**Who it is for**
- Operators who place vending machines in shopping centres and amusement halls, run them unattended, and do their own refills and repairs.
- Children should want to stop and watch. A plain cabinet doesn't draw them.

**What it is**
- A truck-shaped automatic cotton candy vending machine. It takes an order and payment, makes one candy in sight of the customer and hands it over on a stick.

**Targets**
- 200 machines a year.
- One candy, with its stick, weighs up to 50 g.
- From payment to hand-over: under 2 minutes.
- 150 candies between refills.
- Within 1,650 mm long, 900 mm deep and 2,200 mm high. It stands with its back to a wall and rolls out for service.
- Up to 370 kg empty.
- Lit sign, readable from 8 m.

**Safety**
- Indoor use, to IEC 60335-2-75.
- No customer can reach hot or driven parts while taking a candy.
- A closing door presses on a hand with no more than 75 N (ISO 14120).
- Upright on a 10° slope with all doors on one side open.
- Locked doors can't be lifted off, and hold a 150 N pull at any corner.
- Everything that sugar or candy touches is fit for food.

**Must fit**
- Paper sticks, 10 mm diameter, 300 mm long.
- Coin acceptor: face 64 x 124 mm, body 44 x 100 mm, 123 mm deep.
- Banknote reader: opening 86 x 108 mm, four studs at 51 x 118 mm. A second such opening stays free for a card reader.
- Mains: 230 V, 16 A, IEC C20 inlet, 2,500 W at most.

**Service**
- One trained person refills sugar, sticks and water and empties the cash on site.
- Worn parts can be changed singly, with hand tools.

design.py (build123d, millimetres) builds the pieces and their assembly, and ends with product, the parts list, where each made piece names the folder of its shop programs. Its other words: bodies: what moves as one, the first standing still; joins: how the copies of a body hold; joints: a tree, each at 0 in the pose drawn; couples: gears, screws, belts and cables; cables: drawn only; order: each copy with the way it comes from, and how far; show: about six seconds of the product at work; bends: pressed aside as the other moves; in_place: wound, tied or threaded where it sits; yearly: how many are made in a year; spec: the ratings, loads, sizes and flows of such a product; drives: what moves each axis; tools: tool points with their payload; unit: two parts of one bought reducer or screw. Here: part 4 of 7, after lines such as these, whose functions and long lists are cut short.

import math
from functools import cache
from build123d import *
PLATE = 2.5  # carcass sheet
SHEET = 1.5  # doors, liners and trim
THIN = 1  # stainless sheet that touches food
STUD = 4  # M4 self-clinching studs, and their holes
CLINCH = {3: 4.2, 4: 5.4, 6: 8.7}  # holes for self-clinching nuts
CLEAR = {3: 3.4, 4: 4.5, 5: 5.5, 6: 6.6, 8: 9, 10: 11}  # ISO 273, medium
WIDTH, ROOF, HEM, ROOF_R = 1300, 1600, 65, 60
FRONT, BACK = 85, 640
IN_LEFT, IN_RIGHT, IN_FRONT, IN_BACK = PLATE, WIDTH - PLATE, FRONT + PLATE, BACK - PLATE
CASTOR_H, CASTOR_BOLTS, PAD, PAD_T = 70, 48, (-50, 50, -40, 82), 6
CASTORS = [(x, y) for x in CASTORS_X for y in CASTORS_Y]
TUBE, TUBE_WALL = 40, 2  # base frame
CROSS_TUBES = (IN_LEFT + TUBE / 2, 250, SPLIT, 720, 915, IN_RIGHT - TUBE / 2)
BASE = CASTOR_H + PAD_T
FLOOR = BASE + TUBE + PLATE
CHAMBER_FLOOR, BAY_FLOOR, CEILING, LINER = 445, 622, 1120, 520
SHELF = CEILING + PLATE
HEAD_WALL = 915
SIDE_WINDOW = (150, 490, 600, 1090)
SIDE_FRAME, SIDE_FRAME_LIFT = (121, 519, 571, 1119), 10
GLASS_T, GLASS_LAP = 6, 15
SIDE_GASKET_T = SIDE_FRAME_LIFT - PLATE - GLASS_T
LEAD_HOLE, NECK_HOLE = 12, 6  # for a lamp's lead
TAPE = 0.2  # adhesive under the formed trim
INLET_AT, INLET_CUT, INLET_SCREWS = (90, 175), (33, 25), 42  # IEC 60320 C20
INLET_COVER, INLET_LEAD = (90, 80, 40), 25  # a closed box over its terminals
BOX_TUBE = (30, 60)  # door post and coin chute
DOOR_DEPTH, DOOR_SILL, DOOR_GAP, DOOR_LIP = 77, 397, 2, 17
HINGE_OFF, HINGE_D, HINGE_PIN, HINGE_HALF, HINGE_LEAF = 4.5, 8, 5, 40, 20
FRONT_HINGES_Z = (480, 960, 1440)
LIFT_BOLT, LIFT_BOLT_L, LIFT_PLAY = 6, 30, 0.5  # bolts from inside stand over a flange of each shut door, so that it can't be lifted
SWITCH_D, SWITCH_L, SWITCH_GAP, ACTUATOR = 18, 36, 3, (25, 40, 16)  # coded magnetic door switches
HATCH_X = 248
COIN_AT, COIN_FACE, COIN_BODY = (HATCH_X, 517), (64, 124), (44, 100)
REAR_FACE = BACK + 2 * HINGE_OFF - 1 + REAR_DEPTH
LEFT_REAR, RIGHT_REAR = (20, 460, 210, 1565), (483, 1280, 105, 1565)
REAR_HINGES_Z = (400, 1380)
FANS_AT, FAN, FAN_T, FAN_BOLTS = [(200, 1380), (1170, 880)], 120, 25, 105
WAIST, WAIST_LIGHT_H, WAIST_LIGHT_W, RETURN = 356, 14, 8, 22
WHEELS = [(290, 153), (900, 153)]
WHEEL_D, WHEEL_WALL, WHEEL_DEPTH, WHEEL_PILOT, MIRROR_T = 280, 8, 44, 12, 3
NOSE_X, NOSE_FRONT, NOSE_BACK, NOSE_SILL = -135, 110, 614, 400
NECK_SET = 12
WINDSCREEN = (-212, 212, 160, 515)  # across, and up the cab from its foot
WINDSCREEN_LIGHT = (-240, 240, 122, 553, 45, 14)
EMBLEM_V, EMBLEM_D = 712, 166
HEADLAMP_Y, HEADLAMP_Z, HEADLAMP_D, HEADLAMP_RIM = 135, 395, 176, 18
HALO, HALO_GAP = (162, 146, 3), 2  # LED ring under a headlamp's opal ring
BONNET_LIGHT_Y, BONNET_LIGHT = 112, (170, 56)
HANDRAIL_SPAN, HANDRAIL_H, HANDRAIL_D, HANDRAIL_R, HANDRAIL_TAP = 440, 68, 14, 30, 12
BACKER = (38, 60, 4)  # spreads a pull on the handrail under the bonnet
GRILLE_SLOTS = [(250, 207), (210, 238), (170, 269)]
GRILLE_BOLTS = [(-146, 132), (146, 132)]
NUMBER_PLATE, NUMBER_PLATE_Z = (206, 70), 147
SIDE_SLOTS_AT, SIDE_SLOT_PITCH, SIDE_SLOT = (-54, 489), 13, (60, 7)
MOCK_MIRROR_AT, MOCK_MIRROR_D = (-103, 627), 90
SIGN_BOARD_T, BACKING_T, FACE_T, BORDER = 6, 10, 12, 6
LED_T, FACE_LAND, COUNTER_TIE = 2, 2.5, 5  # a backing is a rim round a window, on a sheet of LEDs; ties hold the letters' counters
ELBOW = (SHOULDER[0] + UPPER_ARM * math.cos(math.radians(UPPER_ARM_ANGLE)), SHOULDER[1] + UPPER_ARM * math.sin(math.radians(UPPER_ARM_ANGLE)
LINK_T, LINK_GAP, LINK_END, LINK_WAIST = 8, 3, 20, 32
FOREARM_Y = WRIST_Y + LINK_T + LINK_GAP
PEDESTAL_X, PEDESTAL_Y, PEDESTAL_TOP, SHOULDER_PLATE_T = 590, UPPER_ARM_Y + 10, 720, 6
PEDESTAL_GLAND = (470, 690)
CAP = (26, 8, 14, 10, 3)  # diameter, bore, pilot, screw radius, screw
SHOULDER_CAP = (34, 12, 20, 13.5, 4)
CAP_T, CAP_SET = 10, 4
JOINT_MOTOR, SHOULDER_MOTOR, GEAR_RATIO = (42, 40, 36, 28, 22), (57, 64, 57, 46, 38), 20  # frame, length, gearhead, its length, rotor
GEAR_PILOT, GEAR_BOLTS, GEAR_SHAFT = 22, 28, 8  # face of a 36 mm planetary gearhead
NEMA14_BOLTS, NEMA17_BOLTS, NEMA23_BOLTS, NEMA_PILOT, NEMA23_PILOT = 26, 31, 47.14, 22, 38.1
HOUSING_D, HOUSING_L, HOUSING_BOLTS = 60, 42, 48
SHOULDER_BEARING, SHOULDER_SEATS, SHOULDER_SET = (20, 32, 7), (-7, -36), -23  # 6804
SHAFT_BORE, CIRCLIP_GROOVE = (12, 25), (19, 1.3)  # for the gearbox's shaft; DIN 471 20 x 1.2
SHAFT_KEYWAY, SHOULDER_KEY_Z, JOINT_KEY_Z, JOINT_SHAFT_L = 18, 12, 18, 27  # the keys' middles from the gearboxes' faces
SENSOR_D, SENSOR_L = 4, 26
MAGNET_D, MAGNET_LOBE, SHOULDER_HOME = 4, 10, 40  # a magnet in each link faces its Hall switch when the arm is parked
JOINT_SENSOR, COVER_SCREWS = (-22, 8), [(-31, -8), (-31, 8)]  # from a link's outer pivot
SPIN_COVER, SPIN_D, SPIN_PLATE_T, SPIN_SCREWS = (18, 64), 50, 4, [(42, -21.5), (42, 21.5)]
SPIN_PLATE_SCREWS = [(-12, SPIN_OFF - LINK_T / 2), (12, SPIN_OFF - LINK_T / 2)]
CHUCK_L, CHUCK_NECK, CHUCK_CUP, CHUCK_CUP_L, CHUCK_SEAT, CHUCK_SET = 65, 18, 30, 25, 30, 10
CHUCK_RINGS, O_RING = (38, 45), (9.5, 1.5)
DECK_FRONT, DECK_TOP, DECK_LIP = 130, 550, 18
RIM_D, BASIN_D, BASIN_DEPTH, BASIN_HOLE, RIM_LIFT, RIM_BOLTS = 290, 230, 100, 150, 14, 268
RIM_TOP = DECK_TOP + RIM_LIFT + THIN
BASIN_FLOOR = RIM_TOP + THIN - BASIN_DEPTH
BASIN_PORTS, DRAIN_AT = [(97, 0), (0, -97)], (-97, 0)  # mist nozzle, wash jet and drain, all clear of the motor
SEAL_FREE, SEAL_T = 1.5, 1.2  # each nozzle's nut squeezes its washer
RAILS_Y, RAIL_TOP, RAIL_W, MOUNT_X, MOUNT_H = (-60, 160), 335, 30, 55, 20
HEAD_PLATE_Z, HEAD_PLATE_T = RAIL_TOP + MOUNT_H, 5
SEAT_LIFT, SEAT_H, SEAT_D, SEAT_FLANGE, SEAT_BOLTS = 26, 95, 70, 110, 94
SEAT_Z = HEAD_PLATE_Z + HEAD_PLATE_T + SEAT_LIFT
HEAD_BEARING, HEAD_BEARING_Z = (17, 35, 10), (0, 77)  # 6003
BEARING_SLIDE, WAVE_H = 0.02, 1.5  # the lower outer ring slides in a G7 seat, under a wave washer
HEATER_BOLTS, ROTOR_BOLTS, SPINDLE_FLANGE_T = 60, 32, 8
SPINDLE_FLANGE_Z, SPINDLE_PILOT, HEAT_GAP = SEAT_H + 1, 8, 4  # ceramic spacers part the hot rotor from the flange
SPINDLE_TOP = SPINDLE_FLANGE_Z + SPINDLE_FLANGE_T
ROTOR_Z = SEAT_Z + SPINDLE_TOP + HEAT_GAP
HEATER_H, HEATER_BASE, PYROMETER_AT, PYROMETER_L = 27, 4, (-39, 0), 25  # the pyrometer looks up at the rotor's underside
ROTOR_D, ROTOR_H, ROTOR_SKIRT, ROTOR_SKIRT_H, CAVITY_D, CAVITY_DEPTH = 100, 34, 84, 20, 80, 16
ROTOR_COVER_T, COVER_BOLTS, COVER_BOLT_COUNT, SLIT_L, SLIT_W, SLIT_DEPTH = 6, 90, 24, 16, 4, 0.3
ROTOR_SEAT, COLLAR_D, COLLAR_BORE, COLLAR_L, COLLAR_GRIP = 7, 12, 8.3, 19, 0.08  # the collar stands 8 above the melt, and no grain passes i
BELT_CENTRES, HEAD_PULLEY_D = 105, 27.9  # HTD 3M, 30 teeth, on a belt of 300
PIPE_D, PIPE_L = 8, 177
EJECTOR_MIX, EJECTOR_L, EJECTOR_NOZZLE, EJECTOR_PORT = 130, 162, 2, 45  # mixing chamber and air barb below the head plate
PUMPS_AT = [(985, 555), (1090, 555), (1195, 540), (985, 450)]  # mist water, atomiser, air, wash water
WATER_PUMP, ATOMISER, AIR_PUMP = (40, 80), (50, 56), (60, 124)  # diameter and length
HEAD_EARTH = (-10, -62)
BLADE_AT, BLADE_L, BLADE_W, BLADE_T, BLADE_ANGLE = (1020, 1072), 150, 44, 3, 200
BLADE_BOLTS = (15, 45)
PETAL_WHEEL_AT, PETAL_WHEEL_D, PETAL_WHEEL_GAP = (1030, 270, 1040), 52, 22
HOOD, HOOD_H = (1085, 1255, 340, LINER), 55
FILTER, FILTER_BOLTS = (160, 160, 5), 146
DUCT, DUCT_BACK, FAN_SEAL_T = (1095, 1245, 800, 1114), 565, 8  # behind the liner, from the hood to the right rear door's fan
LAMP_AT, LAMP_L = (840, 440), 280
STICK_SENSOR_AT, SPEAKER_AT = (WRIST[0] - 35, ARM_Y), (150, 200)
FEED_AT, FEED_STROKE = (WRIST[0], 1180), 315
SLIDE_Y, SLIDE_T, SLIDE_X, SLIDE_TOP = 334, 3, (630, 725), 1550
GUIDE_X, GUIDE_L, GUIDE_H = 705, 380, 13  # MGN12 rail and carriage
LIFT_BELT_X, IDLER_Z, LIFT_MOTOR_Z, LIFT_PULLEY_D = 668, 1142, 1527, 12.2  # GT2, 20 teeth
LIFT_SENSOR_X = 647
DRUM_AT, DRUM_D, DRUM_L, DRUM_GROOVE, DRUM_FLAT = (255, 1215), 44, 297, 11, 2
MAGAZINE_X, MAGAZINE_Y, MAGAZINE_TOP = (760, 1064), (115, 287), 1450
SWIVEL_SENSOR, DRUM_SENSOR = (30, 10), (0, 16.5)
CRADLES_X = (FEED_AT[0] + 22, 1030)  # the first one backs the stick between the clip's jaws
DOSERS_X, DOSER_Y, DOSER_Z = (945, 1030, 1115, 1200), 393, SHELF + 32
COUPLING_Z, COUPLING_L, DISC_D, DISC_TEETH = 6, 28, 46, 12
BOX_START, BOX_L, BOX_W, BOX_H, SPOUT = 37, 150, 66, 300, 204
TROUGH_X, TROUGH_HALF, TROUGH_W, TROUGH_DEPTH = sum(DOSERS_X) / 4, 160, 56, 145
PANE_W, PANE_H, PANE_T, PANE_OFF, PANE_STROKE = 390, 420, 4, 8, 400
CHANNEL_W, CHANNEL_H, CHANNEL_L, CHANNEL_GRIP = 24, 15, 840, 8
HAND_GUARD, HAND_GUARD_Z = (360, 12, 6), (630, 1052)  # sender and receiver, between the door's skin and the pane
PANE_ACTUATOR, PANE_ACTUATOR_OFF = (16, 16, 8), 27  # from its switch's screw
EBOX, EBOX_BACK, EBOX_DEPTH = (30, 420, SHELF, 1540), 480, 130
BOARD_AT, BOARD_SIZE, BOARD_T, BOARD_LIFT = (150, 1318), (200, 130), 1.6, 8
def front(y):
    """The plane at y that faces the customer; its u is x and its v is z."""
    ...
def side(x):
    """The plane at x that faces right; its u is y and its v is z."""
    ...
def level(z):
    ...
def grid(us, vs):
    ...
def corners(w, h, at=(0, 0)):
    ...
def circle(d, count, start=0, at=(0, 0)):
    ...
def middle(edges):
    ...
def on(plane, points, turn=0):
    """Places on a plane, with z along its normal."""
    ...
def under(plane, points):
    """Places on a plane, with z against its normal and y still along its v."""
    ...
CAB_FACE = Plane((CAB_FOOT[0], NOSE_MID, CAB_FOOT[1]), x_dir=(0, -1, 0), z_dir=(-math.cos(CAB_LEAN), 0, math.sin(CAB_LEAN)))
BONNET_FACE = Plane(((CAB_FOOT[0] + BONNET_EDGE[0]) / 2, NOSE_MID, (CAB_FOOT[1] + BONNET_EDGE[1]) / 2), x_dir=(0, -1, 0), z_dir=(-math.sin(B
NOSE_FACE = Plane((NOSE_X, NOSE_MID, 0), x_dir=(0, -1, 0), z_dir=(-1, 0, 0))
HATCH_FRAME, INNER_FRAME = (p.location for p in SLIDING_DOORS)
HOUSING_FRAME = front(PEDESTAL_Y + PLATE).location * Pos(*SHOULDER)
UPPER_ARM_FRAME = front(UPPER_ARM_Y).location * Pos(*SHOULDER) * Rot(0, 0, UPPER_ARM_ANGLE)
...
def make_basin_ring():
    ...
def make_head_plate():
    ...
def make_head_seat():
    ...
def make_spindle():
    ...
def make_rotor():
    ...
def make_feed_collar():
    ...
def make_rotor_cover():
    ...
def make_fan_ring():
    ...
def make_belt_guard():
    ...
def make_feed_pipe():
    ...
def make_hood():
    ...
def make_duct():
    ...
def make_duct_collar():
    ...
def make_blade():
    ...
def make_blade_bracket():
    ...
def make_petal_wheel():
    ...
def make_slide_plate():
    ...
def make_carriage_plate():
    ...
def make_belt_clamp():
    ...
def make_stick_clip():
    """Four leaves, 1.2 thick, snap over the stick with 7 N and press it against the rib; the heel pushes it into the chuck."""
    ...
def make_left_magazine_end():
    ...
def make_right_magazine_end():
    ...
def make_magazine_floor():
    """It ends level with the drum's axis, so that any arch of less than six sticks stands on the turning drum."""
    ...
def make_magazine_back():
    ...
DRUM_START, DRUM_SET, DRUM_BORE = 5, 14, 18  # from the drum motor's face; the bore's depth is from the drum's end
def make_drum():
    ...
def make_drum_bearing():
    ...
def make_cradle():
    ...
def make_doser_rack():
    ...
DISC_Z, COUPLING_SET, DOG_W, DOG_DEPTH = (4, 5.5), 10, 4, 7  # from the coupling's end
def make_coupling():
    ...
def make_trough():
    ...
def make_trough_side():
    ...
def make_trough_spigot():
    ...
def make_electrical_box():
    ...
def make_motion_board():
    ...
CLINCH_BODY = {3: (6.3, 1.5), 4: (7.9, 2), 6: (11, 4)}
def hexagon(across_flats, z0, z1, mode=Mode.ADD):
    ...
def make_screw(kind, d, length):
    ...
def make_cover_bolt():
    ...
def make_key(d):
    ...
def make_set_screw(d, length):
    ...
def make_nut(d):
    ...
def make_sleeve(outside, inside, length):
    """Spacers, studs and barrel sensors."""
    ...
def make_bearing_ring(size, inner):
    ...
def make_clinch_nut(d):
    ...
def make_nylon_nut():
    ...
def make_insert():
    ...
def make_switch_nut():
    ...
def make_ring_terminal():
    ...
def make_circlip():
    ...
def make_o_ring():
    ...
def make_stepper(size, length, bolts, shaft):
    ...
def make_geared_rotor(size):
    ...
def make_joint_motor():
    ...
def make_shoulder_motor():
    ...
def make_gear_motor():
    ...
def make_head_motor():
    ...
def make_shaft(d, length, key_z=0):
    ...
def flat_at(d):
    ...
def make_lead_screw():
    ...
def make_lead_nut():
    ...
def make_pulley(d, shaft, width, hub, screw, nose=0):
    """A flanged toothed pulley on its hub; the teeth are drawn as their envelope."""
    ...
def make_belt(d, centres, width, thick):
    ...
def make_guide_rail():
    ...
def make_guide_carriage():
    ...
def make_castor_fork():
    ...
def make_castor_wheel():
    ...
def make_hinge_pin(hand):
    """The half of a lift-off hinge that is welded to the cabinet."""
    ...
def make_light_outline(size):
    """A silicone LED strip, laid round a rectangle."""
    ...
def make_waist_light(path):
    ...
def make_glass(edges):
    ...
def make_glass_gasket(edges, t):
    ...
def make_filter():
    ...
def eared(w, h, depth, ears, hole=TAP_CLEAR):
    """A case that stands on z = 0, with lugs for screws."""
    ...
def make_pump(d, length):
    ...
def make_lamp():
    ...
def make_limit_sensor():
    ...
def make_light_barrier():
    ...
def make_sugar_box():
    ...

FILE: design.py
def make_sugar_screw():
    with BuildPart() as screw:
        rod(10, BOX_START - 2, SPOUT - 10)
        block(-5, 5, 0.1 - DOG_W / 2, DOG_W / 2 - 0.1, COUPLING_Z + COUPLING_L - DOG_DEPTH + 1, BOX_START - 2)
        with Locations(*[Pos(0, 0, BOX_START + 12 + 18 * k) * Rot(20, 0, 0) for k in range(8)]):
            Cylinder(11, 2)  # the flights
    return screw.part


def make_heater():
    with BuildPart() as heater:
        turned([(25, 0), (52, 0), (52, HEATER_H), (ROTOR_SKIRT / 2 + 2, HEATER_H), (ROTOR_SKIRT / 2 + 2, HEATER_BASE), (25, HEATER_BASE)])
        bore(CLEAR[3], 0, HEATER_BASE, circle(HEATER_BOLTS, 3))
        bore(6, 0, HEATER_BASE, [PYROMETER_AT])
    return heater.part


def make_rubber_mount():
    with BuildPart() as mount:
        rod(20, 0, MOUNT_H)
        rod(6, -12, MOUNT_H + 12)
    return mount.part


def make_ejector():
    with BuildPart() as ejector:
        eared(36, 24, 10, EJECTOR_SCREWS, CLEAR[4])
        rod(14, 10, EJECTOR_MIX - 18)
        rod(26, EJECTOR_MIX - 18, EJECTOR_MIX + 16)
        rod(8, EJECTOR_MIX + 16, EJECTOR_L)
        with Locations(SUGAR_PORT * Pos(0, 0, EJECTOR_PORT / 2)):
            Cylinder(6, EJECTOR_PORT)
            Cylinder(5, EJECTOR_PORT, mode=Mode.SUBTRACT)
        bore(PIPE_D, 0, 10)
        bore(PIPE_D - 2, 10, EJECTOR_MIX)
        bore(11, EJECTOR_MIX - 6, EJECTOR_MIX + 4)
        bore(EJECTOR_NOZZLE, EJECTOR_MIX, EJECTOR_L)
        bore(5, EJECTOR_MIX + 8, EJECTOR_L)
    return ejector.part


def make_basin_fitting(above, sideways=False):
    """A nozzle whose mouth lies above its seat, and points up or toward +y."""
    with BuildPart() as fitting:
        hexagon(13, 0, 2)
        rod(8, -12, above + 4 * sideways)
        rod(6, -24, -12)
        bore(3, -24, above + 2)
        if sideways:
            drilled(radial(4, above), 1, 3.5)
    return fitting.part


def make_grommet(hole, high=2, t=PLATE):
    with BuildPart() as grommet:
        r, clear, rim = hole / 2, max(hole / 2 - 3, 1.7), hole / 2 + 2.5
        turned([(clear, -t - 2.5), (r - 0.5, -t - 2.5), (r + 0.7, -t - 1), (r + 0.7, -t), (r, -t), (r, 0), (rim, 0), (rim, high), (clear, high)])
    return grommet.part


def make_lead_bush():
    """It is pushed into a hole from behind, and ends flush with the face; its gripping ribs are left out"""
    with BuildPart() as bush:
        turned([(2.2, -SHEET), (NECK_HOLE / 2, -SHEET), (NECK_HOLE / 2, 0), (4.5, 0), (4.5, 1), (2.2, 1)])
    return bush.part


def placed(piece, places):
    return [place * piece for place in places]


if __name__ == "__main__":
    assembly = Compound(children=[
        *placed(make_long_tube(), [Pos(WIDTH / 2, y, BASE + TUBE / 2) for y in (IN_FRONT + TUBE / 2, IN_BACK - TUBE / 2)]),  # Long tube
        *placed(make_cross_tube(), [Pos(x, (FRONT + BACK) / 2, BASE + TUBE / 2) * Rot(0, 0, 90) for x in CROSS_TUBES]),  # Cross tube

        *placed(make_castor_pad(), PAD_FRAMES),  # Castor pad
        Pos() * make_floor(),  # Floor-1
        *placed(make_clinch_nut(4), under(level(FLOOR - PLATE), PUMP_SCREWS + CASH_BOX_SCREWS)),  # Floor nut
        Pos() * make_partition(),  # Partition-1
        *placed(make_sleeve(STUD, 0, 22), [INNER_FRAME * p * Pos(0, 0, -PLATE) for p in GUIDE_STUDS]),  # Inner channel stud
        *placed(make_sleeve(STUD, 0, 10), [INNER_FRAME * p * Pos(0, 0, -PLATE) for p in MOTOR_STUDS]),  # Inner motor stud
        Pos() * make_head_wall(),  # Head wall-1
        *placed(make_head_rail(), [HEAD * Pos(0, y, RAIL_TOP) for y in RAILS_Y]),  # Head rail
        Pos() * make_chamber_liner(),  # Chamber liner-1
        Pos() * make_duct(),  # Duct-1
        under(front(DUCT_BACK), FANS_AT)[1] * make_duct_collar(),  # Duct collar-1
        Pos() * make_pedestal(),  # Pedestal-1
        Pos() * make_bay_liner(),  # Bay liner-1
        Pos() * make_left_shelf(),  # Left shelf-1
        *placed(make_clinch_nut(4), under(level(CEILING), SPEAKER_SCREWS)),  # Shelf nut
        Pos() * make_right_shelf(),  # Right shelf-1
        *placed(make_clinch_nut(4), under(level(CEILING), SHELF_SCREWS) + on(level(SHELF), CEILING_SCREWS)),  # Shelf nut
        Pos(*STICK_SENSOR_AT, SHELF) * make_clinch_nut(3),  # Stick sensor nut-1
        Pos() * make_front_frame(),  # Front frame-1
        *placed(make_clinch_nut(LIFT_BOLT), under(front(IN_FRONT), FRONT_LIFT_BOLTS) + on(front(IN_BACK), REAR_LIFT_BOLTS)),  # Anti-lift nut
        *placed(make_screw("socket", LIFT_BOLT, LIFT_BOLT_L), [p * Pos(0, 0, CLINCH_BODY[LIFT_BOLT][1]) for p in under(front(IN_FRONT), FRONT_LIFT_BOLTS) + on(front(IN_BACK), REAR_LIFT_BOLTS)]),  # Anti-lift bolt
        Pos(COIN_AT[0], IN_FRONT + BOX_TUBE[1] / 2) * make_coin_chute(),  # Coin chute-1
        Pos() * make_front_seal(),  # Front seal-1
        Pos() * make_left_shell(),  # Left shell-1
        *placed(make_clinch_nut(4), under(level(ROOF - PLATE), LEFT_ROOF_SCREWS)),  # Roof nut
        Pos() * make_right_shell(),  # Right shell-1
        *placed(make_clinch_nut(4), under(level(ROOF - PLATE), RIGHT_ROOF_SCREWS)),  # Roof nut
        *placed(make_sleeve(CLINCH[3], 3, SIDE_FRAME_LIFT), under(side(WIDTH), SIDE_FRAME_SCREWS)),  # Side standoff
        *placed(make_grommet(LEAD_HOLE), [Pos(*SENSOR_LEAD, SHELF), Pos(*SIGN_LEAD, ROOF), *under(side(0), [NOSE_LEAD]), *on(front(FRONT), SKIRT_LEADS)]),  # Lead grommet
        Pos() * make_back_wall(),  # Back wall-1
        *placed(make_clinch_nut(3), on(front(IN_BACK), INLET_HOLES)),  # Inlet nut
        Pos() * make_inlet_cover(),  # Inlet cover-1
        front(IN_BACK - INLET_COVER[2]).location * Pos(*INLET_AT) * make_grommet(INLET_LEAD, 2, SHEET),  # Inlet grommet-1
        Pos() * make_rear_seal(LEFT_REAR, LEFT_REAR[0]),  # Left rear seal-1
        Pos() * make_rear_seal(RIGHT_REAR, RIGHT_REAR[1]),  # Right rear seal-1
        front(BACK).location * Pos(*EARTH_STUD) * make_sleeve(STUD, 0, 12),  # Cabinet earth stud-1
        front(BACK).location * Pos(*EARTH_STUD) * Pos(0, 0, PLATE) * make_ring_terminal(),  # Cabinet earth terminal-1
        front(BACK).location * Pos(*EARTH_STUD) * Pos(0, 0, PLATE + 0.8) * make_sleeve(7.6, 4.1, 0.9),  # Earth washer-1
        front(BACK).location * Pos(*EARTH_STUD) * Pos(0, 0, PLATE + 1.7) * make_nut(4),  # Earth nut-1
        *placed(make_hinge_pin(1), [Pos(HINGE_OFF, FRONT - HINGE_OFF, z) for z in FRONT_HINGES_Z]),  # Blue door pin
        *placed(make_hinge_pin(-1), [Pos(WIDTH - HINGE_OFF, FRONT - HINGE_OFF, z) for z in FRONT_HINGES_Z]),  # Pink door pin
        *placed(make_hinge_pin(-1), [Pos(LEFT_REAR[0] + HINGE_OFF, BACK + HINGE_OFF, z) * Rot(0, 0, 180) for z in REAR_HINGES_Z]),  # Left rear pin
        *placed(make_hinge_pin(1), [Pos(RIGHT_REAR[1] - HINGE_OFF, BACK + HINGE_OFF, z) * Rot(0, 0, 180) for z in REAR_HINGES_Z]),  # Right rear pin
        *placed(make_castor_fork(), on(level(CASTOR_H), CASTORS)),  # Castor fork
        *placed(make_castor_wheel(), [p * Pos(-18, 0, 25 - CASTOR_H) * Rot(90, 0, 0) for p in on(level(CASTOR_H), CASTORS)]),  # Castor wheel
        *placed(make_screw("socket", 6, 10), under(level(CASTOR_H - 3), [p for at in CASTORS for p in corners(CASTOR_BOLTS, CASTOR_BOLTS, at)])),  # Castor screw
        *placed(make_sleeve(SWITCH_D, 0, SWITCH_L), under(front(FRONT_SWITCH_Y), DOOR_SWITCHES)),  # Door switch
        *placed(make_switch_nut(), on(front(FRONT), DOOR_SWITCHES) + under(front(IN_FRONT), DOOR_SWITCHES)),  # Door switch nut
        *placed(make_sleeve(SWITCH_D, 0, SWITCH_L), on(front(REAR_SWITCH_Y), REAR_SWITCHES)),  # Door switch
        *placed(make_switch_nut(), under(front(BACK), REAR_SWITCHES) + on(front(IN_BACK), REAR_SWITCHES)),  # Door switch nut
        *placed(tile(*ACTUATOR), on(front(DOOR_DEPTH), DOOR_SWITCHES) + on(front(REAR_FACE - SHEET), REAR_SWITCHES, 90)),  # Door actuator
        Pos() * make_blue_skirt(),  # Blue skirt-1
        Pos() * make_pink_skirt(),  # Pink skirt-1
        Pos() * make_blue_neck(),  # Blue neck-1
        Pos() * make_pink_neck(),  # Pink neck-1
        *placed(make_back_mirror(), on(front(0), WHEELS)),  # Back mirror
        *placed(make_wheel_drum(), on(front(-MIRROR_T), WHEELS)),  # Wheel drum
        *placed(make_sleeve(WHEEL_D - 2 * WHEEL_WALL - 0.1, WHEEL_D - 2 * WHEEL_WALL - 6, 30), on(front(-MIRROR_T - 7), WHEELS)),  # Wheel light
        *placed(make_half_mirror(), on(front(-MIRROR_T - WHEEL_DEPTH), WHEELS)),  # Half mirror
        *placed(make_screw("tapping", 2.9, 13), under(front(SHEET), WHEEL_SCREWS[0] + WHEEL_SCREWS[1])),  # Wheel screw
        *placed(make_screw("tapping", 2.9, 9.5), on(front(-2 * MIRROR_T - WHEEL_DEPTH), [p for at in WHEELS for p in circle(WHEEL_D - WHEEL_WALL, 4, at=at)])),  # Rim screw
        *placed(make_arch(), on(front(-TAPE), WHEELS)),  # Wheel arch
        Pos(0, 0, WAIST) * make_waist_light([(0, FRONT), (0, 0), (LEFT_SKIRT[1], 0)]),  # Blue waist light-1
        Pos(0, 0, WAIST) * make_waist_light([(RIGHT_SKIRT[0], 0), (WIDTH, 0), (WIDTH, FRONT)]),  # Pink waist light-1
        *placed(make_grommet(NECK_HOLE, 2, SHEET), under(front(NECK_SET + SHEET), WAIST_LEADS)),  # Neck grommet
        *placed(make_grommet(LEAD_HOLE, 2, SHEET), on(front(0), [(x, z + WHEEL_LEAD) for x, z in WHEELS]) + on(level(WAIST), [(x, WAIST_LEAD_Y) for x, _ in WAIST_LEADS])),  # Skirt grommet
        *placed(make_screw("tapping", 4.2, 9.5), under(front(IN_FRONT), SKIRT_SCREWS[0] + SKIRT_SCREWS[1])),  # Panel screw
        Pos() * make_cab(),  # Cab-1
        Pos() * make_front_cheek(),  # Front cheek-1
        Pos() * make_rear_cheek(),  # Rear cheek-1
        Pos() * make_nose_neck(),  # Nose neck-1
        Pos() * make_bumper(),  # Bumper-1
        *placed(make_lead_bush(), NOSE_BUSHES),  # Lead bush
        CAB_FACE.location * Pos(*middle(WINDSCREEN), -SHEET - MIRROR_T) * make_windscreen(),  # Windscreen-1
        front(NOSE_FRONT + SHEET + MIRROR_T).location * Pos(*SIDE_SLOTS_AT) * make_side_diffuser(),  # Side diffuser-1
        NOSE_FACE.location * Pos(0, GRILLE_SLOTS[1][1], -SHEET - 0.6) * tile(270, 100, 0.6),  # Grille mesh-1
        NOSE_FACE.location * make_grille(),  # Grille-1
        *placed(make_screw("button", 10, 16), on(NOSE_FACE.offset(SHEET), GRILLE_BOLTS)),  # Grille bolt
        *placed(make_nut(10), under(NOSE_FACE.offset(-SHEET), GRILLE_BOLTS)),  # Grille nut
        NOSE_FACE.location * Pos(0, NUMBER_PLATE_Z, SHEET) * make_number_plate(),  # Number plate-1
        Pos(0, 0, WAIST) * make_waist_light([(0, NOSE_BACK), (NOSE_X, NOSE_BACK), (NOSE_X, NOSE_FRONT), (0, NOSE_FRONT)]),  # Nose waist light-1
        *placed(make_headlamp_base(), on(NOSE_FACE, grid((-HEADLAMP_Y, HEADLAMP_Y), (HEADLAMP_Z,)))),  # Headlamp base
        *placed(make_headlamp_body(), on(NOSE_FACE.offset(BACKING_T), grid((-HEADLAMP_Y, HEADLAMP_Y), (HEADLAMP_Z,)))),  # Headlamp body
        *placed(disc(HALO[0], HALO[2], HALO[1]), on(NOSE_FACE.offset(BACKING_T), grid((-HEADLAMP_Y, HEADLAMP_Y), (HEADLAMP_Z,)))),  # Headlamp light
        *placed(make_headlamp_rim(), on(NOSE_FACE.offset(BACKING_T), grid((-HEADLAMP_Y, HEADLAMP_Y), (HEADLAMP_Z,)))),  # Headlamp rim
        *placed(make_headlamp_ring(), on(NOSE_FACE.offset(2 * BACKING_T), grid((-HEADLAMP_Y, HEADLAMP_Y), (HEADLAMP_Z,)))),  # Headlamp ring
        *placed(make_bonnet_diffuser(), on(BONNET_FACE, grid((-BONNET_LIGHT_Y, BONNET_LIGHT_Y), (4,)))),  # Bonnet diffuser
        *placed(make_bonnet_mask(), on(BONNET_FACE.offset(5), grid((-BONNET_LIGHT_Y, BONNET_LIGHT_Y), (4,)))),  # Bonnet mask
        BONNET_FACE.location * Pos(0, 4) * make_handrail(),  # Handrail-1
        *placed(make_backer(), under(BONNET_FACE.offset(-SHEET), grid((-HANDRAIL_SPAN / 2, HANDRAIL_SPAN / 2), (4,)))),  # Backer
        *placed(make_screw("socket", 6, 16), under(BONNET_FACE.offset(-SHEET - BACKER[2]), grid((-HANDRAIL_SPAN / 2, HANDRAIL_SPAN / 2), (4,)))),  # Handrail screw
        CAB_FACE.location * make_light_outline(WINDSCREEN_LIGHT),  # Windscreen light-1
        CAB_FACE.location * Pos(0, EMBLEM_V) * make_emblem_base(),  # Emblem base-1
        CAB_FACE.location * Pos(0, EMBLEM_V, BACKING_T) * make_emblem_backing(),  # Emblem backing-1
        CAB_FACE.location * Pos(0, EMBLEM_V, BACKING_T + 8) * make_emblem(),  # Emblem-1
        front(NOSE_FRONT).location * Pos(*MOCK_MIRROR_AT) * mirror_shape(LED_T, 3),  # Mirror light-1
        front(NOSE_FRONT - LED_T).location * Pos(*MOCK_MIRROR_AT) * make_mirror_backing(),  # Mirror backing-1
        front(NOSE_FRONT - BACKING_T).location * Pos(*MOCK_MIRROR_AT) * make_mock_mirror(),  # Mock mirror-1
        front(NOSE_FRONT - BACKING_T).location * Pos(*MOCK_MIRROR_AT) * make_mirror_stalk(),  # Mirror stalk-1
        *placed(tile(30, 20, 4), NOSE_LAMPS),  # Nose lamp
        *placed(make_screw("tapping", 4.2, 9.5), on(side(IN_LEFT), NOSE_SCREWS)),  # Panel screw
        *placed(make_pump(*WATER_PUMP), on(level(FLOOR), PUMPS_AT[::3])),  # Water pump
        Pos(*PUMPS_AT[1], FLOOR) * make_pump(*ATOMISER),  # Atomiser-1
        Pos(*PUMPS_AT[2], FLOOR) * make_pump(*AIR_PUMP),  # Air pump-1
        *placed(make_screw("button", 4, 8), on(level(FLOOR + 2), PUMP_SCREWS)),  # Floor screw
        *placed(make_rubber_mount(), [HEAD * p for p in on(level(RAIL_TOP), MOUNTS)]),  # Rubber mount
        *placed(make_nylon_nut(), [HEAD * p for p in under(level(RAIL_TOP - PLATE), MOUNTS)]),  # Mount nut
        HEAD * Pos(0, 0, HEAD_PLATE_Z) * make_head_plate(),  # Head plate-1
        HEAD * Pos(*HEAD_EARTH, HEAD_PLATE_Z) * make_sleeve(STUD, 0, 12),  # Head earth stud-1
        HEAD * Pos(*HEAD_EARTH, HEAD_PLATE_Z) * Pos(0, 0, HEAD_PLATE_T) * make_ring_terminal(),  # Head earth terminal-1
        HEAD * Pos(*HEAD_EARTH, HEAD_PLATE_Z) * Pos(0, 0, HEAD_PLATE_T + 0.8) * make_sleeve(7.6, 4.1, 0.9),  # Earth washer-2
        HEAD * Pos(*HEAD_EARTH, HEAD_PLATE_Z) * Pos(0, 0, HEAD_PLATE_T + 1.7) * make_nut(4),  # Earth nut-2
        HEAD * Pos(0, BELT_CENTRES, HEAD_PLATE_Z) * make_head_motor(),  # Head motor-1
        HEAD * Pos(0, BELT_CENTRES, HEAD_PLATE_Z) * make_shaft(8, 29),  # Head motor shaft-1
        *placed(make_screw("button", 5, 12), [HEAD * p for p in on(level(HEAD_PLATE_Z + HEAD_PLATE_T), corners(NEMA23_BOLTS, NEMA23_BOLTS, (0, BELT_CENTRES)))]),  # Head motor screw
        HEAD * Pos(0, BELT_CENTRES, SEAT_Z - 20) * make_pulley(HEAD_PULLEY_D, 8, 9, 7, 4),  # Motor pulley-1
        HEAD * Pos(0, BELT_CENTRES, SEAT_Z - 20) * radial(flat_at(8) + 10, 3.5) * make_set_screw(4, 10),  # Motor pulley screw-1
        *placed(make_sleeve(10, 5.3, SEAT_LIFT), [HEAD * p for p in on(level(SEAT_Z - SEAT_LIFT), circle(SEAT_BOLTS, 4, 45))]),  # Seat spacer
        HEAD * Pos(0, 0, SEAT_Z) * make_spindle(),  # Spindle-1
        *placed(make_bearing_ring(HEAD_BEARING, True), [HEAD * Pos(0, 0, SEAT_Z + z) for z in HEAD_BEARING_Z]),  # Head bearing inner ring
        *placed(make_bearing_ring(HEAD_BEARING, False), [HEAD * Pos(0, 0, SEAT_Z + z) for z in HEAD_BEARING_Z]),  # Head bearing outer ring
        HEAD * Pos(0, 0, SEAT_Z) * make_head_seat(),  # Head seat-1
        HEAD * Pos(0, 0, SEAT_Z + HEAD_BEARING[2]) * make_sleeve(34, 28, WAVE_H),  # Wave washer-1
        HEAD * Pos(0, 0, SEAT_Z - 20) * make_pulley(HEAD_PULLEY_D, 17, 9, 7, 4, 22),  # Spindle pulley-1
        HEAD * Pos(0, 0, SEAT_Z - 20) * radial(8.5 + 6, 3.5) * make_set_screw(4, 6),  # Spindle pulley screw-1
        *placed(make_screw("socket", 5, 40), [HEAD * p for p in on(level(SEAT_Z + 8), circle(SEAT_BOLTS, 4, 45))]),  # Seat screw
        HEAD * Pos(0, 0, SEAT_Z - 11.5) * make_belt(HEAD_PULLEY_D, BELT_CENTRES, 9, 1.3),  # Head belt-1
        HEAD * Pos(0, BELT_CENTRES, HEAD_PLATE_Z + HEAD_PLATE_T) * make_belt_guard(),  # Belt guard-1
        *placed(make_screw("button", 4, 6), [HEAD * p for p in on(level(HEAD_PLATE_Z + HEAD_PLATE_T + SHEET), GUARD_SCREWS)]),  # Guard screw
        EJECTOR_FRAME * make_ejector(),  # Ejector-1
        HEAD * Pos(0, 0, HEAD_PLATE_Z - 10) * make_feed_pipe(),  # Feed pipe-1
        *placed(make_screw("button", 4, 6), [HEAD * p for p in under(level(HEAD_PLATE_Z - 2), EJECTOR_SCREWS)]),  # Guard screw
        HEAD * Pos(0, 0, SEAT_Z + SEAT_H) * make_heater(),  # Heater-1
        *placed(make_screw("socket", 3, 10), [HEAD * p for p in on(level(SEAT_Z + SEAT_H + HEATER_BASE), circle(HEATER_BOLTS, 3))]),  # Heater screw
        HEAD * Pos(*PYROMETER_AT, SEAT_Z + SEAT_H + HEATER_BASE - PYROMETER_L) * make_sleeve(6, 0, PYROMETER_L),  # Pyrometer-1
        *placed(make_sleeve(8, 4.3, HEAT_GAP), [HEAD * p for p in on(level(SEAT_Z + SPINDLE_TOP), circle(ROTOR_BOLTS, 4, 45))]),  # Heat spacer
        HEAD * Pos(0, 0, ROTOR_Z) * make_rotor(),  # Rotor-1
        HEAD * Pos(0, 0, ROTOR_Z + ROTOR_SEAT) * make_feed_collar(),  # Feed collar-1
        HEAD * Pos(0, 0, ROTOR_Z + ROTOR_SKIRT_H - SHEET) * make_fan_ring(),  # Fan ring-1
        *placed(make_screw("socket", 4, 30), [HEAD * p for p in on(level(ROTOR_Z + ROTOR_H - CAVITY_DEPTH), circle(ROTOR_BOLTS, 4, 45))]),  # Rotor screw
        HEAD * Pos(0, 0, ROTOR_Z + ROTOR_H) * make_rotor_cover(),  # Rotor cover-1
        *placed(make_cover_bolt(), [HEAD * p for p in on(level(ROTOR_Z + ROTOR_H + ROTOR_COVER_T), circle(COVER_BOLTS, COVER_BOLT_COUNT))]),  # Cover bolt
        *placed(make_nylon_nut(), [HEAD * p for p in on(level(HEAD_PLATE_Z + HEAD_PLATE_T), MOUNTS)]),  # Mount nut
        Pos() * make_deck(),  # Deck-1
        *placed(make_screw("tapping", 4.2, 9.5), on(level(CHAMBER_FLOOR + 2 * SHEET), DECK_SCREWS)),  # Deck screw
        side(HEAD_WALL - THIN).location * make_deck_cover(),  # Deck cover-1
        *placed(make_screw("tapping", 4.2, 9.5), under(side(HEAD_WALL - THIN), DECK_COVER_SCREWS)),  # Deck screw
        *placed(make_sleeve(9, 4.5, RIM_LIFT), [HEAD * p for p in on(level(DECK_TOP), RIM_SCREWS)]),  # Rim spacer
        HEAD * Pos(0, 0, RIM_TOP) * make_basin(),  # Basin-1
        HEAD * Pos(0, 0, BASIN_FLOOR) * make_basin_ring(),  # Basin ring-1
        *placed(make_sleeve(13, 8.1, SEAL_FREE), [HEAD * p for p in on(level(BASIN_FLOOR), BASIN_PORTS)]),  # Fitting seal
        HEAD * Pos(*BASIN_PORTS[0], BASIN_FLOOR + SEAL_T) * make_basin_fitting(24),  # Mist nozzle-1
        HEAD * Pos(*BASIN_PORTS[1], BASIN_FLOOR + SEAL_T) * make_basin_fitting(ROTOR_Z + ROTOR_H - BASIN_FLOOR - SEAL_T, True),  # Wash jet-1
        HEAD * Pos(*DRAIN_AT, BASIN_FLOOR - THIN) * make_trough_spigot(),  # Drain fitting-1
        *placed(make_nut(8), [HEAD * p for p in under(level(RIM_TOP - BASIN_DEPTH), BASIN_PORTS)]),  # Fitting nut
        *placed(make_screw("tapping", 4.2, 22), [HEAD * p for p in on(level(RIM_TOP), RIM_SCREWS)]),  # Basin screw
        side(IN_RIGHT - GLASS_T).location * Pos(*middle(SIDE_WINDOW)) * make_glass(SIDE_WINDOW),  # Side glass-1
        side(WIDTH - SIDE_FRAME_LIFT).location * Pos(*middle(SIDE_WINDOW)) * make_glass_gasket(SIDE_WINDOW, SIDE_GASKET_T),  # Side gasket-1
        side(WIDTH - SIDE_FRAME_LIFT - SHEET).location * make_side_frame(),  # Side frame-1
        *placed(make_screw("button", 3, 8), under(side(WIDTH - SIDE_FRAME_LIFT - SHEET), SIDE_FRAME_SCREWS)),  # Side frame screw
        HOUSING_FRAME * SHOULDER_TURN * make_shoulder_shaft(),  # Shoulder shaft-1
        *placed(make_bearing_ring(SHOULDER_BEARING, True), [HOUSING_FRAME * Pos(0, 0, z) for z in SHOULDER_SEATS]),  # Shoulder bearing inner ring
        *placed(make_bearing_ring(SHOULDER_BEARING, False), [HOUSING_FRAME * Pos(0, 0, z) for z in SHOULDER_SEATS]),  # Shoulder bearing outer ring
        HOUSING_FRAME * make_shoulder_housing(),  # Shoulder housing-1
        HOUSING_FRAME * make_circlip(),  # Circlip-1
        HOUSING_FRAME * Pos(0, 0, -HOUSING_L) * make_shoulder_motor(),  # Shoulder motor-1
        HOUSING_FRAME * Pos(0, 0, -HOUSING_L) * SHOULDER_TURN * make_shaft(12, 25, SHOULDER_KEY_Z),  # Shoulder motor shaft-1
        HOUSING_FRAME * Pos(0, 0, -HOUSING_L) * make_geared_rotor(SHOULDER_MOTOR),  # Shoulder motor rotor-1
        HOUSING_FRAME * SHOULDER_TURN * radial(SHAFT_BORE[0] / 2 + 6, SHOULDER_SET) * make_set_screw(5, 6),  # Shoulder shaft screw-1
        *placed(make_key(12), [HOUSING_FRAME * SHOULDER_TURN * key_place(12, z) for z in (SHOULDER_KEY_Z - HOUSING_L, CAP_KEY_Z)]),  # Shoulder key
        HOUSING_FRAME * Pos(0, 0, PLATE) * make_shoulder_plate(),  # Shoulder plate-1
        *placed(make_screw("socket", 4, 55), [HOUSING_FRAME * p for p in on(level(PLATE + SHOULDER_PLATE_T - 3), circle(HOUSING_BOLTS, 4, 45))]),  # Shoulder screw
        HOUSING_FRAME * Pos(*SHOULDER_SENSOR, SHAFT_COLLAR - 1 - SENSOR_L) * make_sleeve(SENSOR_D, 0, SENSOR_L),  # Shoulder home switch-1
        side(PEDESTAL_X).location * Pos(*PEDESTAL_GLAND) * make_grommet(25, 8),  # Arm grommet-1
        Pos(ELBOW[0], FOREARM_Y - LINK_T, CHAMBER_FLOOR + SHEET) * make_sleeve(30, 0, 22),  # Elbow pad-1
        *placed(make_joint_motor(), [ELBOW_DRIVE, WRIST_DRIVE]),  # Joint motor
        *placed(make_shaft(GEAR_SHAFT, JOINT_SHAFT_L, JOINT_KEY_Z), [frame * Pos(0, 0, -LINK_T - LINK_GAP) for frame in (FOREARM_FRAME, WRIST_FRAME)]),  # Joint motor shaft
        *placed(make_geared_rotor(JOINT_MOTOR), [ELBOW_DRIVE, WRIST_DRIVE]),  # Joint motor rotor
        *placed(make_key(GEAR_SHAFT), [frame * key_place(GEAR_SHAFT, JOINT_KEY_Z - LINK_T - LINK_GAP) for frame in (FOREARM_FRAME, WRIST_FRAME)]),  # Joint key
        *placed(make_screw("button", 3, 12), [drive * p for drive in [ELBOW_DRIVE, WRIST_DRIVE] for p in on(level(LINK_T), circle(GEAR_BOLTS, 4, 45))]),  # Gearbox screw
        *placed(make_sleeve(SENSOR_D, 0, SENSOR_L), [drive * Pos(*JOINT_SENSOR, LINK_T + LINK_GAP - 1 - SENSOR_L) for drive in [ELBOW_DRIVE, WRIST_DRIVE]]),  # Joint home switch
        *placed(make_motor_cover(), [ELBOW_DRIVE, WRIST_DRIVE]),  # Motor cover
        *placed(make_screw("tapping", 2.9, 16), [drive * p for drive in [ELBOW_DRIVE, WRIST_DRIVE] for p in on(level(LINK_T), COVER_SCREWS)]),  # Motor cover screw
        *placed(make_pivot_cap(), [frame * Pos(0, 0, LINK_T) for frame in (FOREARM_FRAME, WRIST_FRAME)]),  # Pivot cap
        *placed(make_screw("button", 3, 16), [frame * Pos(u, 0, LINK_T + CAP_T) for frame in (FOREARM_FRAME, WRIST_FRAME) for u in (-CAP[3], CAP[3])]),  # Cap screw
        *placed(make_set_screw(4, 8), [frame * radial(GEAR_SHAFT / 2 + 8, LINK_T + CAP_SET) for frame in (FOREARM_FRAME, WRIST_FRAME)]),  # Cap set screw
        UPPER_ARM_FRAME * make_upper_link(),  # Upper link-1
        UPPER_ARM_FRAME * Pos(0, 0, LINK_T) * make_shoulder_cap(),  # Shoulder cap-1
        *placed(make_screw("button", 4, 16), [UPPER_ARM_FRAME * Pos(u, 0, LINK_T + CAP_T) for u in (-SHOULDER_CAP[3], SHOULDER_CAP[3])]),  # Shoulder cap screw
        FOREARM_FRAME * make_forearm_link(),  # Forearm link-1
        WRIST_FRAME * make_wrist_link(),  # Wrist link-1
        *placed(make_sleeve(MAGNET_D, 0, LINK_T), [UPPER_ARM_FRAME * Pos(SHOULDER_HOME, 0), FOREARM_FRAME * Pos(*ELBOW_MAGNET), WRIST_FRAME * Pos(*WRIST_MAGNET)]),  # Home magnet
        SPIN_FRAME * make_spin_plate(),  # Spin plate-1

        *placed(make_screw("button", 3, 10), [SPIN_FRAME * p for p in on(level(SPIN_PLATE_T), SPIN_PLATE_SCREWS)]),  # Spin plate screw
        SPIN_FRAME * make_stepper(35, 28, NEMA14_BOLTS, 5),  # Spin motor-1
        SPIN_FRAME * make_shaft(5, 24),  # Spin motor shaft-1
        *placed(make_screw("button", 3, 8), [SPIN_FRAME * p for p in on(level(SPIN_PLATE_T), corners(NEMA14_BOLTS, NEMA14_BOLTS))]),  # Spin motor screw
        SPIN_FRAME * Pos(0, 0, -0.3) * make_spin_cover(),  # Spin cover-1
        *placed(make_screw("tapping", 2.9, 16), [WRIST_FRAME * p for p in under(Plane.XY, SPIN_SCREWS)]),  # Motor cover screw
        CHUCK_FRAME * make_chuck(),  # Chuck-1
        *placed(make_o_ring(), [CHUCK_FRAME * Pos(0, 0, z) for z in CHUCK_RINGS]),  # Chuck ring
        CHUCK_FRAME * radial(flat_at(5) + 6, CHUCK_SET) * make_set_screw(4, 6),  # Chuck screw-1
        UPPER_ARM_FRAME * radial(SHOULDER_CAP[1] / 2 + 10, LINK_T + CAP_SET) * make_set_screw(5, 10),  # Shoulder cap set screw-1
        Pos() * make_hood(),  # Hood-1
        *placed(make_clinch_nut(4), on(level(CEILING - HOOD_H + SHEET), FILTER_SCREWS)),  # Filter nut
        under(level(CEILING - HOOD_H), [middle(HOOD)])[0] * make_filter(),  # Floss filter-1
        *placed(make_screw("button", 4, 10), under(level(CEILING - HOOD_H - FILTER[2]), FILTER_SCREWS)),  # Filter screw
        *placed(make_screw("button", 4, 8), under(level(CEILING - SHEET), HOOD_SCREWS)),  # Ceiling screw
        Pos(*LAMP_AT, CEILING) * Rot(0, 180, 0) * make_lamp(),  # Chamber lamp-1
        *placed(make_screw("button", 4, 8), under(level(CEILING - 2), LAMP_SCREWS)),  # Ceiling screw
        Pos(*STICK_SENSOR_AT, CEILING) * Rot(0, 180, 0) * make_limit_sensor(),  # Stick sensor-1
        *placed(make_screw("button", 3, 12), under(level(CEILING - 8), [STICK_SENSOR_AT])),  # Stick sensor screw
        Pos() * make_blade_bracket(),  # Blade bracket-1
        BLADE_FRAME * make_blade(),  # Blade-1
        *placed(make_screw("button", 4, 10), [BLADE_FRAME * Pos(u, 0, BLADE_T) for u in BLADE_BOLTS]),  # Blade screw
        *placed(make_nut(4), [BLADE_FRAME * Pos(u, 0, -PLATE) * Rot(180, 0, 0) for u in BLADE_BOLTS]),  # Shaper nut
        *placed(make_petal_wheel(), [Pos(*PETAL_WHEEL_AT) * Rot(0, -90, 0) * Pos(0, 0, z) for z in (0, PLATE + PETAL_WHEEL_GAP)]),  # Petal wheel
        Pos(*PETAL_WHEEL_AT) * Rot(0, -90, 0) * Pos(0, 0, -4) * make_sleeve(8, 4.3, 4),  # Wheel washer-1
        Pos(*PETAL_WHEEL_AT) * Rot(0, -90, 0) * Pos(0, 0, PLATE) * make_sleeve(8, 4.3, PETAL_WHEEL_GAP),  # Wheel spacer-1
        Pos(*PETAL_WHEEL_AT) * Rot(0, -90, 0) * Pos(0, 0, 2 * PLATE + PETAL_WHEEL_GAP) * make_screw("socket", 4, 40),  # Petal screw-1
        Pos(*PETAL_WHEEL_AT) * Rot(0, -90, 0) * Pos(0, 0, -4 - PLATE) * Rot(180, 0, 0) * make_nut(4),  # Shaper nut-3
        *placed(make_screw("button", 4, 8), under(level(CEILING - PLATE), BLADE_BRACKET_SCREWS)),  # Ceiling screw
        Pos() * make_doser_rack(),  # Doser rack-1
        *placed(make_clinch_nut(3), on(front(DOSER_Y), BARRIER_SCREWS)),  # Barrier nut
        *placed(make_gear_motor(), DOSERS),  # Doser motor
        *placed(make_shaft(GEAR_SHAFT, 20), DOSERS),  # Doser motor shaft
        *placed(make_screw("button", 3, 8), [doser * p for doser in DOSERS for p in on(level(PLATE), circle(GEAR_BOLTS, 4, 45))]),  # Doser motor screw
        *placed(make_coupling(), [doser * Pos(0, 0, COUPLING_Z) for doser in DOSERS]),  # Coupling
        *placed(make_set_screw(4, 6), [doser * radial(flat_at(GEAR_SHAFT) + 6, COUPLING_Z + COUPLING_SET) for doser in DOSERS]),  # Coupling screw
        *placed(make_light_barrier(), [doser * Pos(0, 0, PLATE) for doser in DOSERS]),  # Light barrier
        *placed(make_screw("button", 3, 8), [doser * Pos(*COUNTER_SCREW, PLATE + 2.5) for doser in DOSERS]),  # Barrier screw
        *placed(make_screw("button", 4, 8), on(level(SHELF + PLATE), RACK_SCREWS)),  # Doser screw
        *placed(make_sugar_box(), DOSERS),  # Sugar box
        *placed(make_sugar_screw(), DOSERS),  # Sugar screw
        *placed(make_screw("button", 4, 8), on(level(SHELF + 2), BOX_SCREWS)),  # Doser screw
        Pos(TROUGH_X, DOSER_Y + SPOUT, CEILING) * make_trough(),  # Trough-1
        *placed(make_trough_side(), [Pos(TROUGH_X, DOSER_Y + SPOUT, CEILING) * front(y).location for y in (-TROUGH_W / 2, TROUGH_W / 2 + THIN)]),  # Trough side
        Pos(TROUGH_X, DOSER_Y + SPOUT, CEILING) * Pos(0, 0, -TROUGH_DEPTH) * make_trough_spigot(),  # Trough spigot-1
        *placed(make_screw("button", 4, 8), under(level(CEILING - THIN), TROUGH_SCREWS)),  # Doser screw
        *placed(make_cradle(), [Pos(x, 0) for x in CRADLES_X]),  # Cradle
        *placed(make_screw("button", 4, 8), on(level(SHELF + SHEET), CRADLE_SCREWS)),  # Feeder screw
        Pos() * make_slide_plate(),  # Slide plate-1
        front(SLIDE_Y).location * Pos(GUIDE_X, GUIDE_Z) * make_guide_rail(),  # Guide rail-1
        front(SLIDE_Y).location * Pos(GUIDE_X, FEED_AT[1]) * make_guide_carriage(),  # Guide carriage-1
        *placed(make_screw("socket", 3, 8), on(front(SLIDE_Y - 3.5), GUIDE_SCREWS)),  # Rail screw
        front(SLIDE_Y + SLIDE_T).location * Pos(LIFT_BELT_X, LIFT_MOTOR_Z) * make_stepper(42, 40, NEMA17_BOLTS, 5),  # Lift motor-1
        front(SLIDE_Y + SLIDE_T).location * Pos(LIFT_BELT_X, LIFT_MOTOR_Z) * make_shaft(5, 22),  # Lift motor shaft-1
        *placed(make_screw("button", 3, 6), on(front(SLIDE_Y), corners(NEMA17_BOLTS, NEMA17_BOLTS, (LIFT_BELT_X, LIFT_MOTOR_Z)))),  # Small motor screw
        front(SLIDE_Y - 17).location * Pos(LIFT_BELT_X, LIFT_MOTOR_Z) * Rot(0, 180, 0) * make_pulley(LIFT_PULLEY_D, 5, 6, 7, 3),  # Lift pulley-1
        front(SLIDE_Y - 17).location * Pos(LIFT_BELT_X, LIFT_MOTOR_Z) * Rot(0, 180, 0) * radial(flat_at(5) + 5, 3.5) * make_set_screw(3, 5),  # Lift pulley screw-1
        front(SLIDE_Y).location * Pos(LIFT_BELT_X, IDLER_Z) * make_sleeve(6, 3.1, 11),  # Idler sleeve-1
        front(SLIDE_Y - 1).location * Pos(LIFT_BELT_X, IDLER_Z) * make_pulley(LIFT_PULLEY_D, 6.1, 6, 0, 0),  # Idler-1
        front(SLIDE_Y - 11).location * Pos(LIFT_BELT_X, IDLER_Z) * make_screw("button", 3, 16),  # Idler screw-1
        front(SLIDE_Y - 2.5).location * Pos(LIFT_BELT_X, IDLER_Z) * make_belt(LIFT_PULLEY_D, LIFT_MOTOR_Z - IDLER_Z, 6, 0.9),  # Lift belt-1
        front(SLIDE_Y).location * Pos(LIFT_SENSOR_X, FEED_AT[1], GUIDE_H - 1 - SENSOR_L) * make_sleeve(SENSOR_D, 0, SENSOR_L),  # Lift home switch-1
        CARRIAGE_FRAME * make_carriage_plate(),  # Carriage plate-1
        CARRIAGE_FRAME * Pos(*LIFT_MAGNET) * make_sleeve(MAGNET_D, 0, SLIDE_T),  # Lift magnet-1
        CARRIAGE_FRAME * Pos(*SWIVEL_SENSOR, GUIDE_H - SENSOR_L) * make_sleeve(SENSOR_D, 0, SENSOR_L),  # Swivel home switch-1
        CARRIAGE_FRAME * Pos(LIFT_BELT_X - FEED_AT[0], 0) * make_belt_clamp(),  # Belt clamp-1
        *placed(make_screw("tapping", 2.9, 13), [CARRIAGE_FRAME * p for p in on(level(SLIDE_T), BELT_CLAMP_SCREWS)]),  # Belt clamp screw
        CARRIAGE_FRAME * make_stepper(35, 28, NEMA14_BOLTS, 5),  # Swivel motor-1
        CARRIAGE_FRAME * make_shaft(5, 24),  # Swivel motor shaft-1
        *placed(make_screw("button", 3, 6), [CARRIAGE_FRAME * p for p in on(level(SLIDE_T), corners(NEMA14_BOLTS, NEMA14_BOLTS))]),  # Small motor screw
        CARRIAGE_FRAME * make_stick_clip(),  # Stick clip-1
        CARRIAGE_FRAME * radial(9.8, 11) * make_insert(),  # Clip insert-1
        CARRIAGE_FRAME * radial(flat_at(5) + 8, 11) * make_set_screw(3, 8),  # Clip screw-1
        *placed(make_screw("button", 3, 6), [CARRIAGE_FRAME * p for p in on(level(SLIDE_T), CARRIAGE_SCREWS)]),  # Carriage screw
        *placed(make_screw("button", 4, 8), on(level(SHELF + SLIDE_T), SLIDE_SCREWS)),  # Feeder screw
        Pos() * make_left_magazine_end(),  # Left magazine end-1
        Pos() * make_magazine_floor(),  # Magazine floor-1
        Pos() * make_magazine_back(),  # Magazine back-1
        Pos() * make_right_magazine_end(),  # Right magazine end-1
        DRUM_FRAME * make_gear_motor(),  # Drum motor-1
        DRUM_FRAME * make_shaft(GEAR_SHAFT, 20),  # Drum motor shaft-1
        *placed(make_screw("button", 3, 6), [DRUM_FRAME * p for p in on(level(SHEET), circle(GEAR_BOLTS, 4, 45))]),  # Small motor screw
        DRUM_FRAME * make_drum(),  # Drum-1
        DRUM_FRAME * radial(flat_at(GEAR_SHAFT) + 16, DRUM_SET) * make_set_screw(4, 16),  # Drum screw-1
        side(MAGAZINE_X[0] - SHEET - SLIDE_T).location * Pos(*DRUM_AT) * make_drum_bearing(),  # Drum bearing-1
        *placed(make_screw("tapping", 2.9, 9.5), under(side(MAGAZINE_X[0] - SHEET - SLIDE_T), DRUM_BEARING_SCREWS)),  # Drum bearing screw
        side(MAGAZINE_X[0] + 2 - SENSOR_L).location * Pos(*DRUM_AT) * Pos(*DRUM_SENSOR) * make_sleeve(SENSOR_D, 0, SENSOR_L),  # Drum index switch-1
        *placed(make_screw("button", 4, 8), on(level(SHELF + SHEET), MAGAZINE_SCREWS)),  # Feeder screw
        HATCH_FRAME * Pos(0, 0, PANE_OFF) * make_pane(),  # Pane-1
        HATCH_FRAME * Pos(0, 0, PANE_OFF) * make_soft_edge(),  # Soft edge-1
        INNER_FRAME * Pos(0, 0, PANE_OFF) * make_inner_pane(),  # Inner pane-1
        *placed(make_channel(), [door * p for door in (HATCH_FRAME, INNER_FRAME) for p in CHANNELS]),  # Channel
        *placed(make_nut(4), [door * p * Pos(0, 0, CHANNEL_H) for door in (HATCH_FRAME, INNER_FRAME) for p in GUIDE_STUDS]),  # Stud nut
        *placed(make_stepper(42, 40, NEMA17_BOLTS, 8), [door * LEAD_MOTOR for door in (HATCH_FRAME, INNER_FRAME)]),  # Door motor
        *placed(make_lead_screw(), [door * LEAD_MOTOR for door in (HATCH_FRAME, INNER_FRAME)]),  # Lead screw
        *placed(make_lead_nut(), [door * LEAD_NUT for door in (HATCH_FRAME, INNER_FRAME)]),  # Lead nut
        *placed(make_motor_bracket(), list((HATCH_FRAME, INNER_FRAME))),  # Motor bracket
        *placed(make_lift_angle(), list((HATCH_FRAME, INNER_FRAME))),  # Lift angle
        *placed(make_screw("button", 3, 6), [door * LEAD_MOTOR * p for door in (HATCH_FRAME, INNER_FRAME) for p in on(level(PLATE), corners(NEMA17_BOLTS, NEMA17_BOLTS))]),  # Small motor screw
        *placed(make_screw("button", 3, 6), [door * LEAD_NUT * p for door in (HATCH_FRAME, INNER_FRAME) for p in under(level(-SHEET), grid((-8, 8), (0,)))]),  # Lead nut screw
        *placed(make_nut(4), [door * p * Pos(0, 0, PLATE) for door in (HATCH_FRAME, INNER_FRAME) for p in MOTOR_STUDS]),  # Stud nut
        *placed(make_insert(), [door * p for door in (HATCH_FRAME, INNER_FRAME) for p in on(level(PANE_OFF + PANE_T), PANE_SCREWS)]),  # Pane insert
        *placed(make_screw("button", 3, 6), [door * p for door in (HATCH_FRAME, INNER_FRAME) for p in on(level(PANE_OFF + PANE_T + SHEET), PANE_SCREWS)]),  # Pane screw
        *placed(make_limit_sensor(), [door * p for door in (HATCH_FRAME, INNER_FRAME) for p in LIMITS]),  # Limit switch
        *placed(make_screw("tapping", 2.9, 16), [door * p * Pos(0, 0, 8) for door in (HATCH_FRAME, INNER_FRAME) for p in LIMITS]),  # Limit switch screw
        *placed(make_limit_sensor(), [door * PANE_SWITCH for door in (HATCH_FRAME, INNER_FRAME)]),  # Pane switch
        *placed(make_screw("tapping", 2.9, 16), [door * PANE_SWITCH * Pos(0, 0, 8) for door in (HATCH_FRAME, INNER_FRAME)]),  # Limit switch screw
        *placed(tile(*PANE_ACTUATOR), [door * PANE_SWITCH * Pos(-PANE_ACTUATOR_OFF, 0, PANE_OFF + PANE_T - CHANNEL_H) for door in (HATCH_FRAME, INNER_FRAME)]),  # Pane actuator
        *placed(make_screw("tapping", 2.9, 13), [door * channel * Pos(*p, CHANNEL_H) for door in (HATCH_FRAME, INNER_FRAME) for channel in CHANNELS for p in END_STOPS]),  # End stop screw
        *placed(tile(*HAND_GUARD), under(front(SHEET), grid((HATCH_X,), HAND_GUARD_Z))),  # Hand guard
        Pos() * make_electrical_box(),  # Electrical box-1
        *placed(make_sleeve(4.2, 3, BOARD_LIFT), [BOARD_FRAME * p for p in on(level(-BOARD_LIFT), BOARD_SCREWS)]),  # Board standoff
        front(EBOX_BACK).location * Pos(*BOX_EARTH_STUD) * make_sleeve(STUD, 0, 12),  # Box earth stud-1
        front(EBOX_BACK).location * Pos(*BOX_EARTH_STUD) * Pos(0, 0, SHEET) * make_ring_terminal(),  # Box earth terminal-1
        front(EBOX_BACK).location * Pos(*BOX_EARTH_STUD) * Pos(0, 0, SHEET + 0.8) * make_sleeve(7.6, 4.1, 0.9),  # Earth washer-3
        front(EBOX_BACK).location * Pos(*BOX_EARTH_STUD) * Pos(0, 0, SHEET + 1.7) * make_nut(4),  # Earth nut-3
        BOARD_FRAME * make_motion_board(),  # Motion board-1
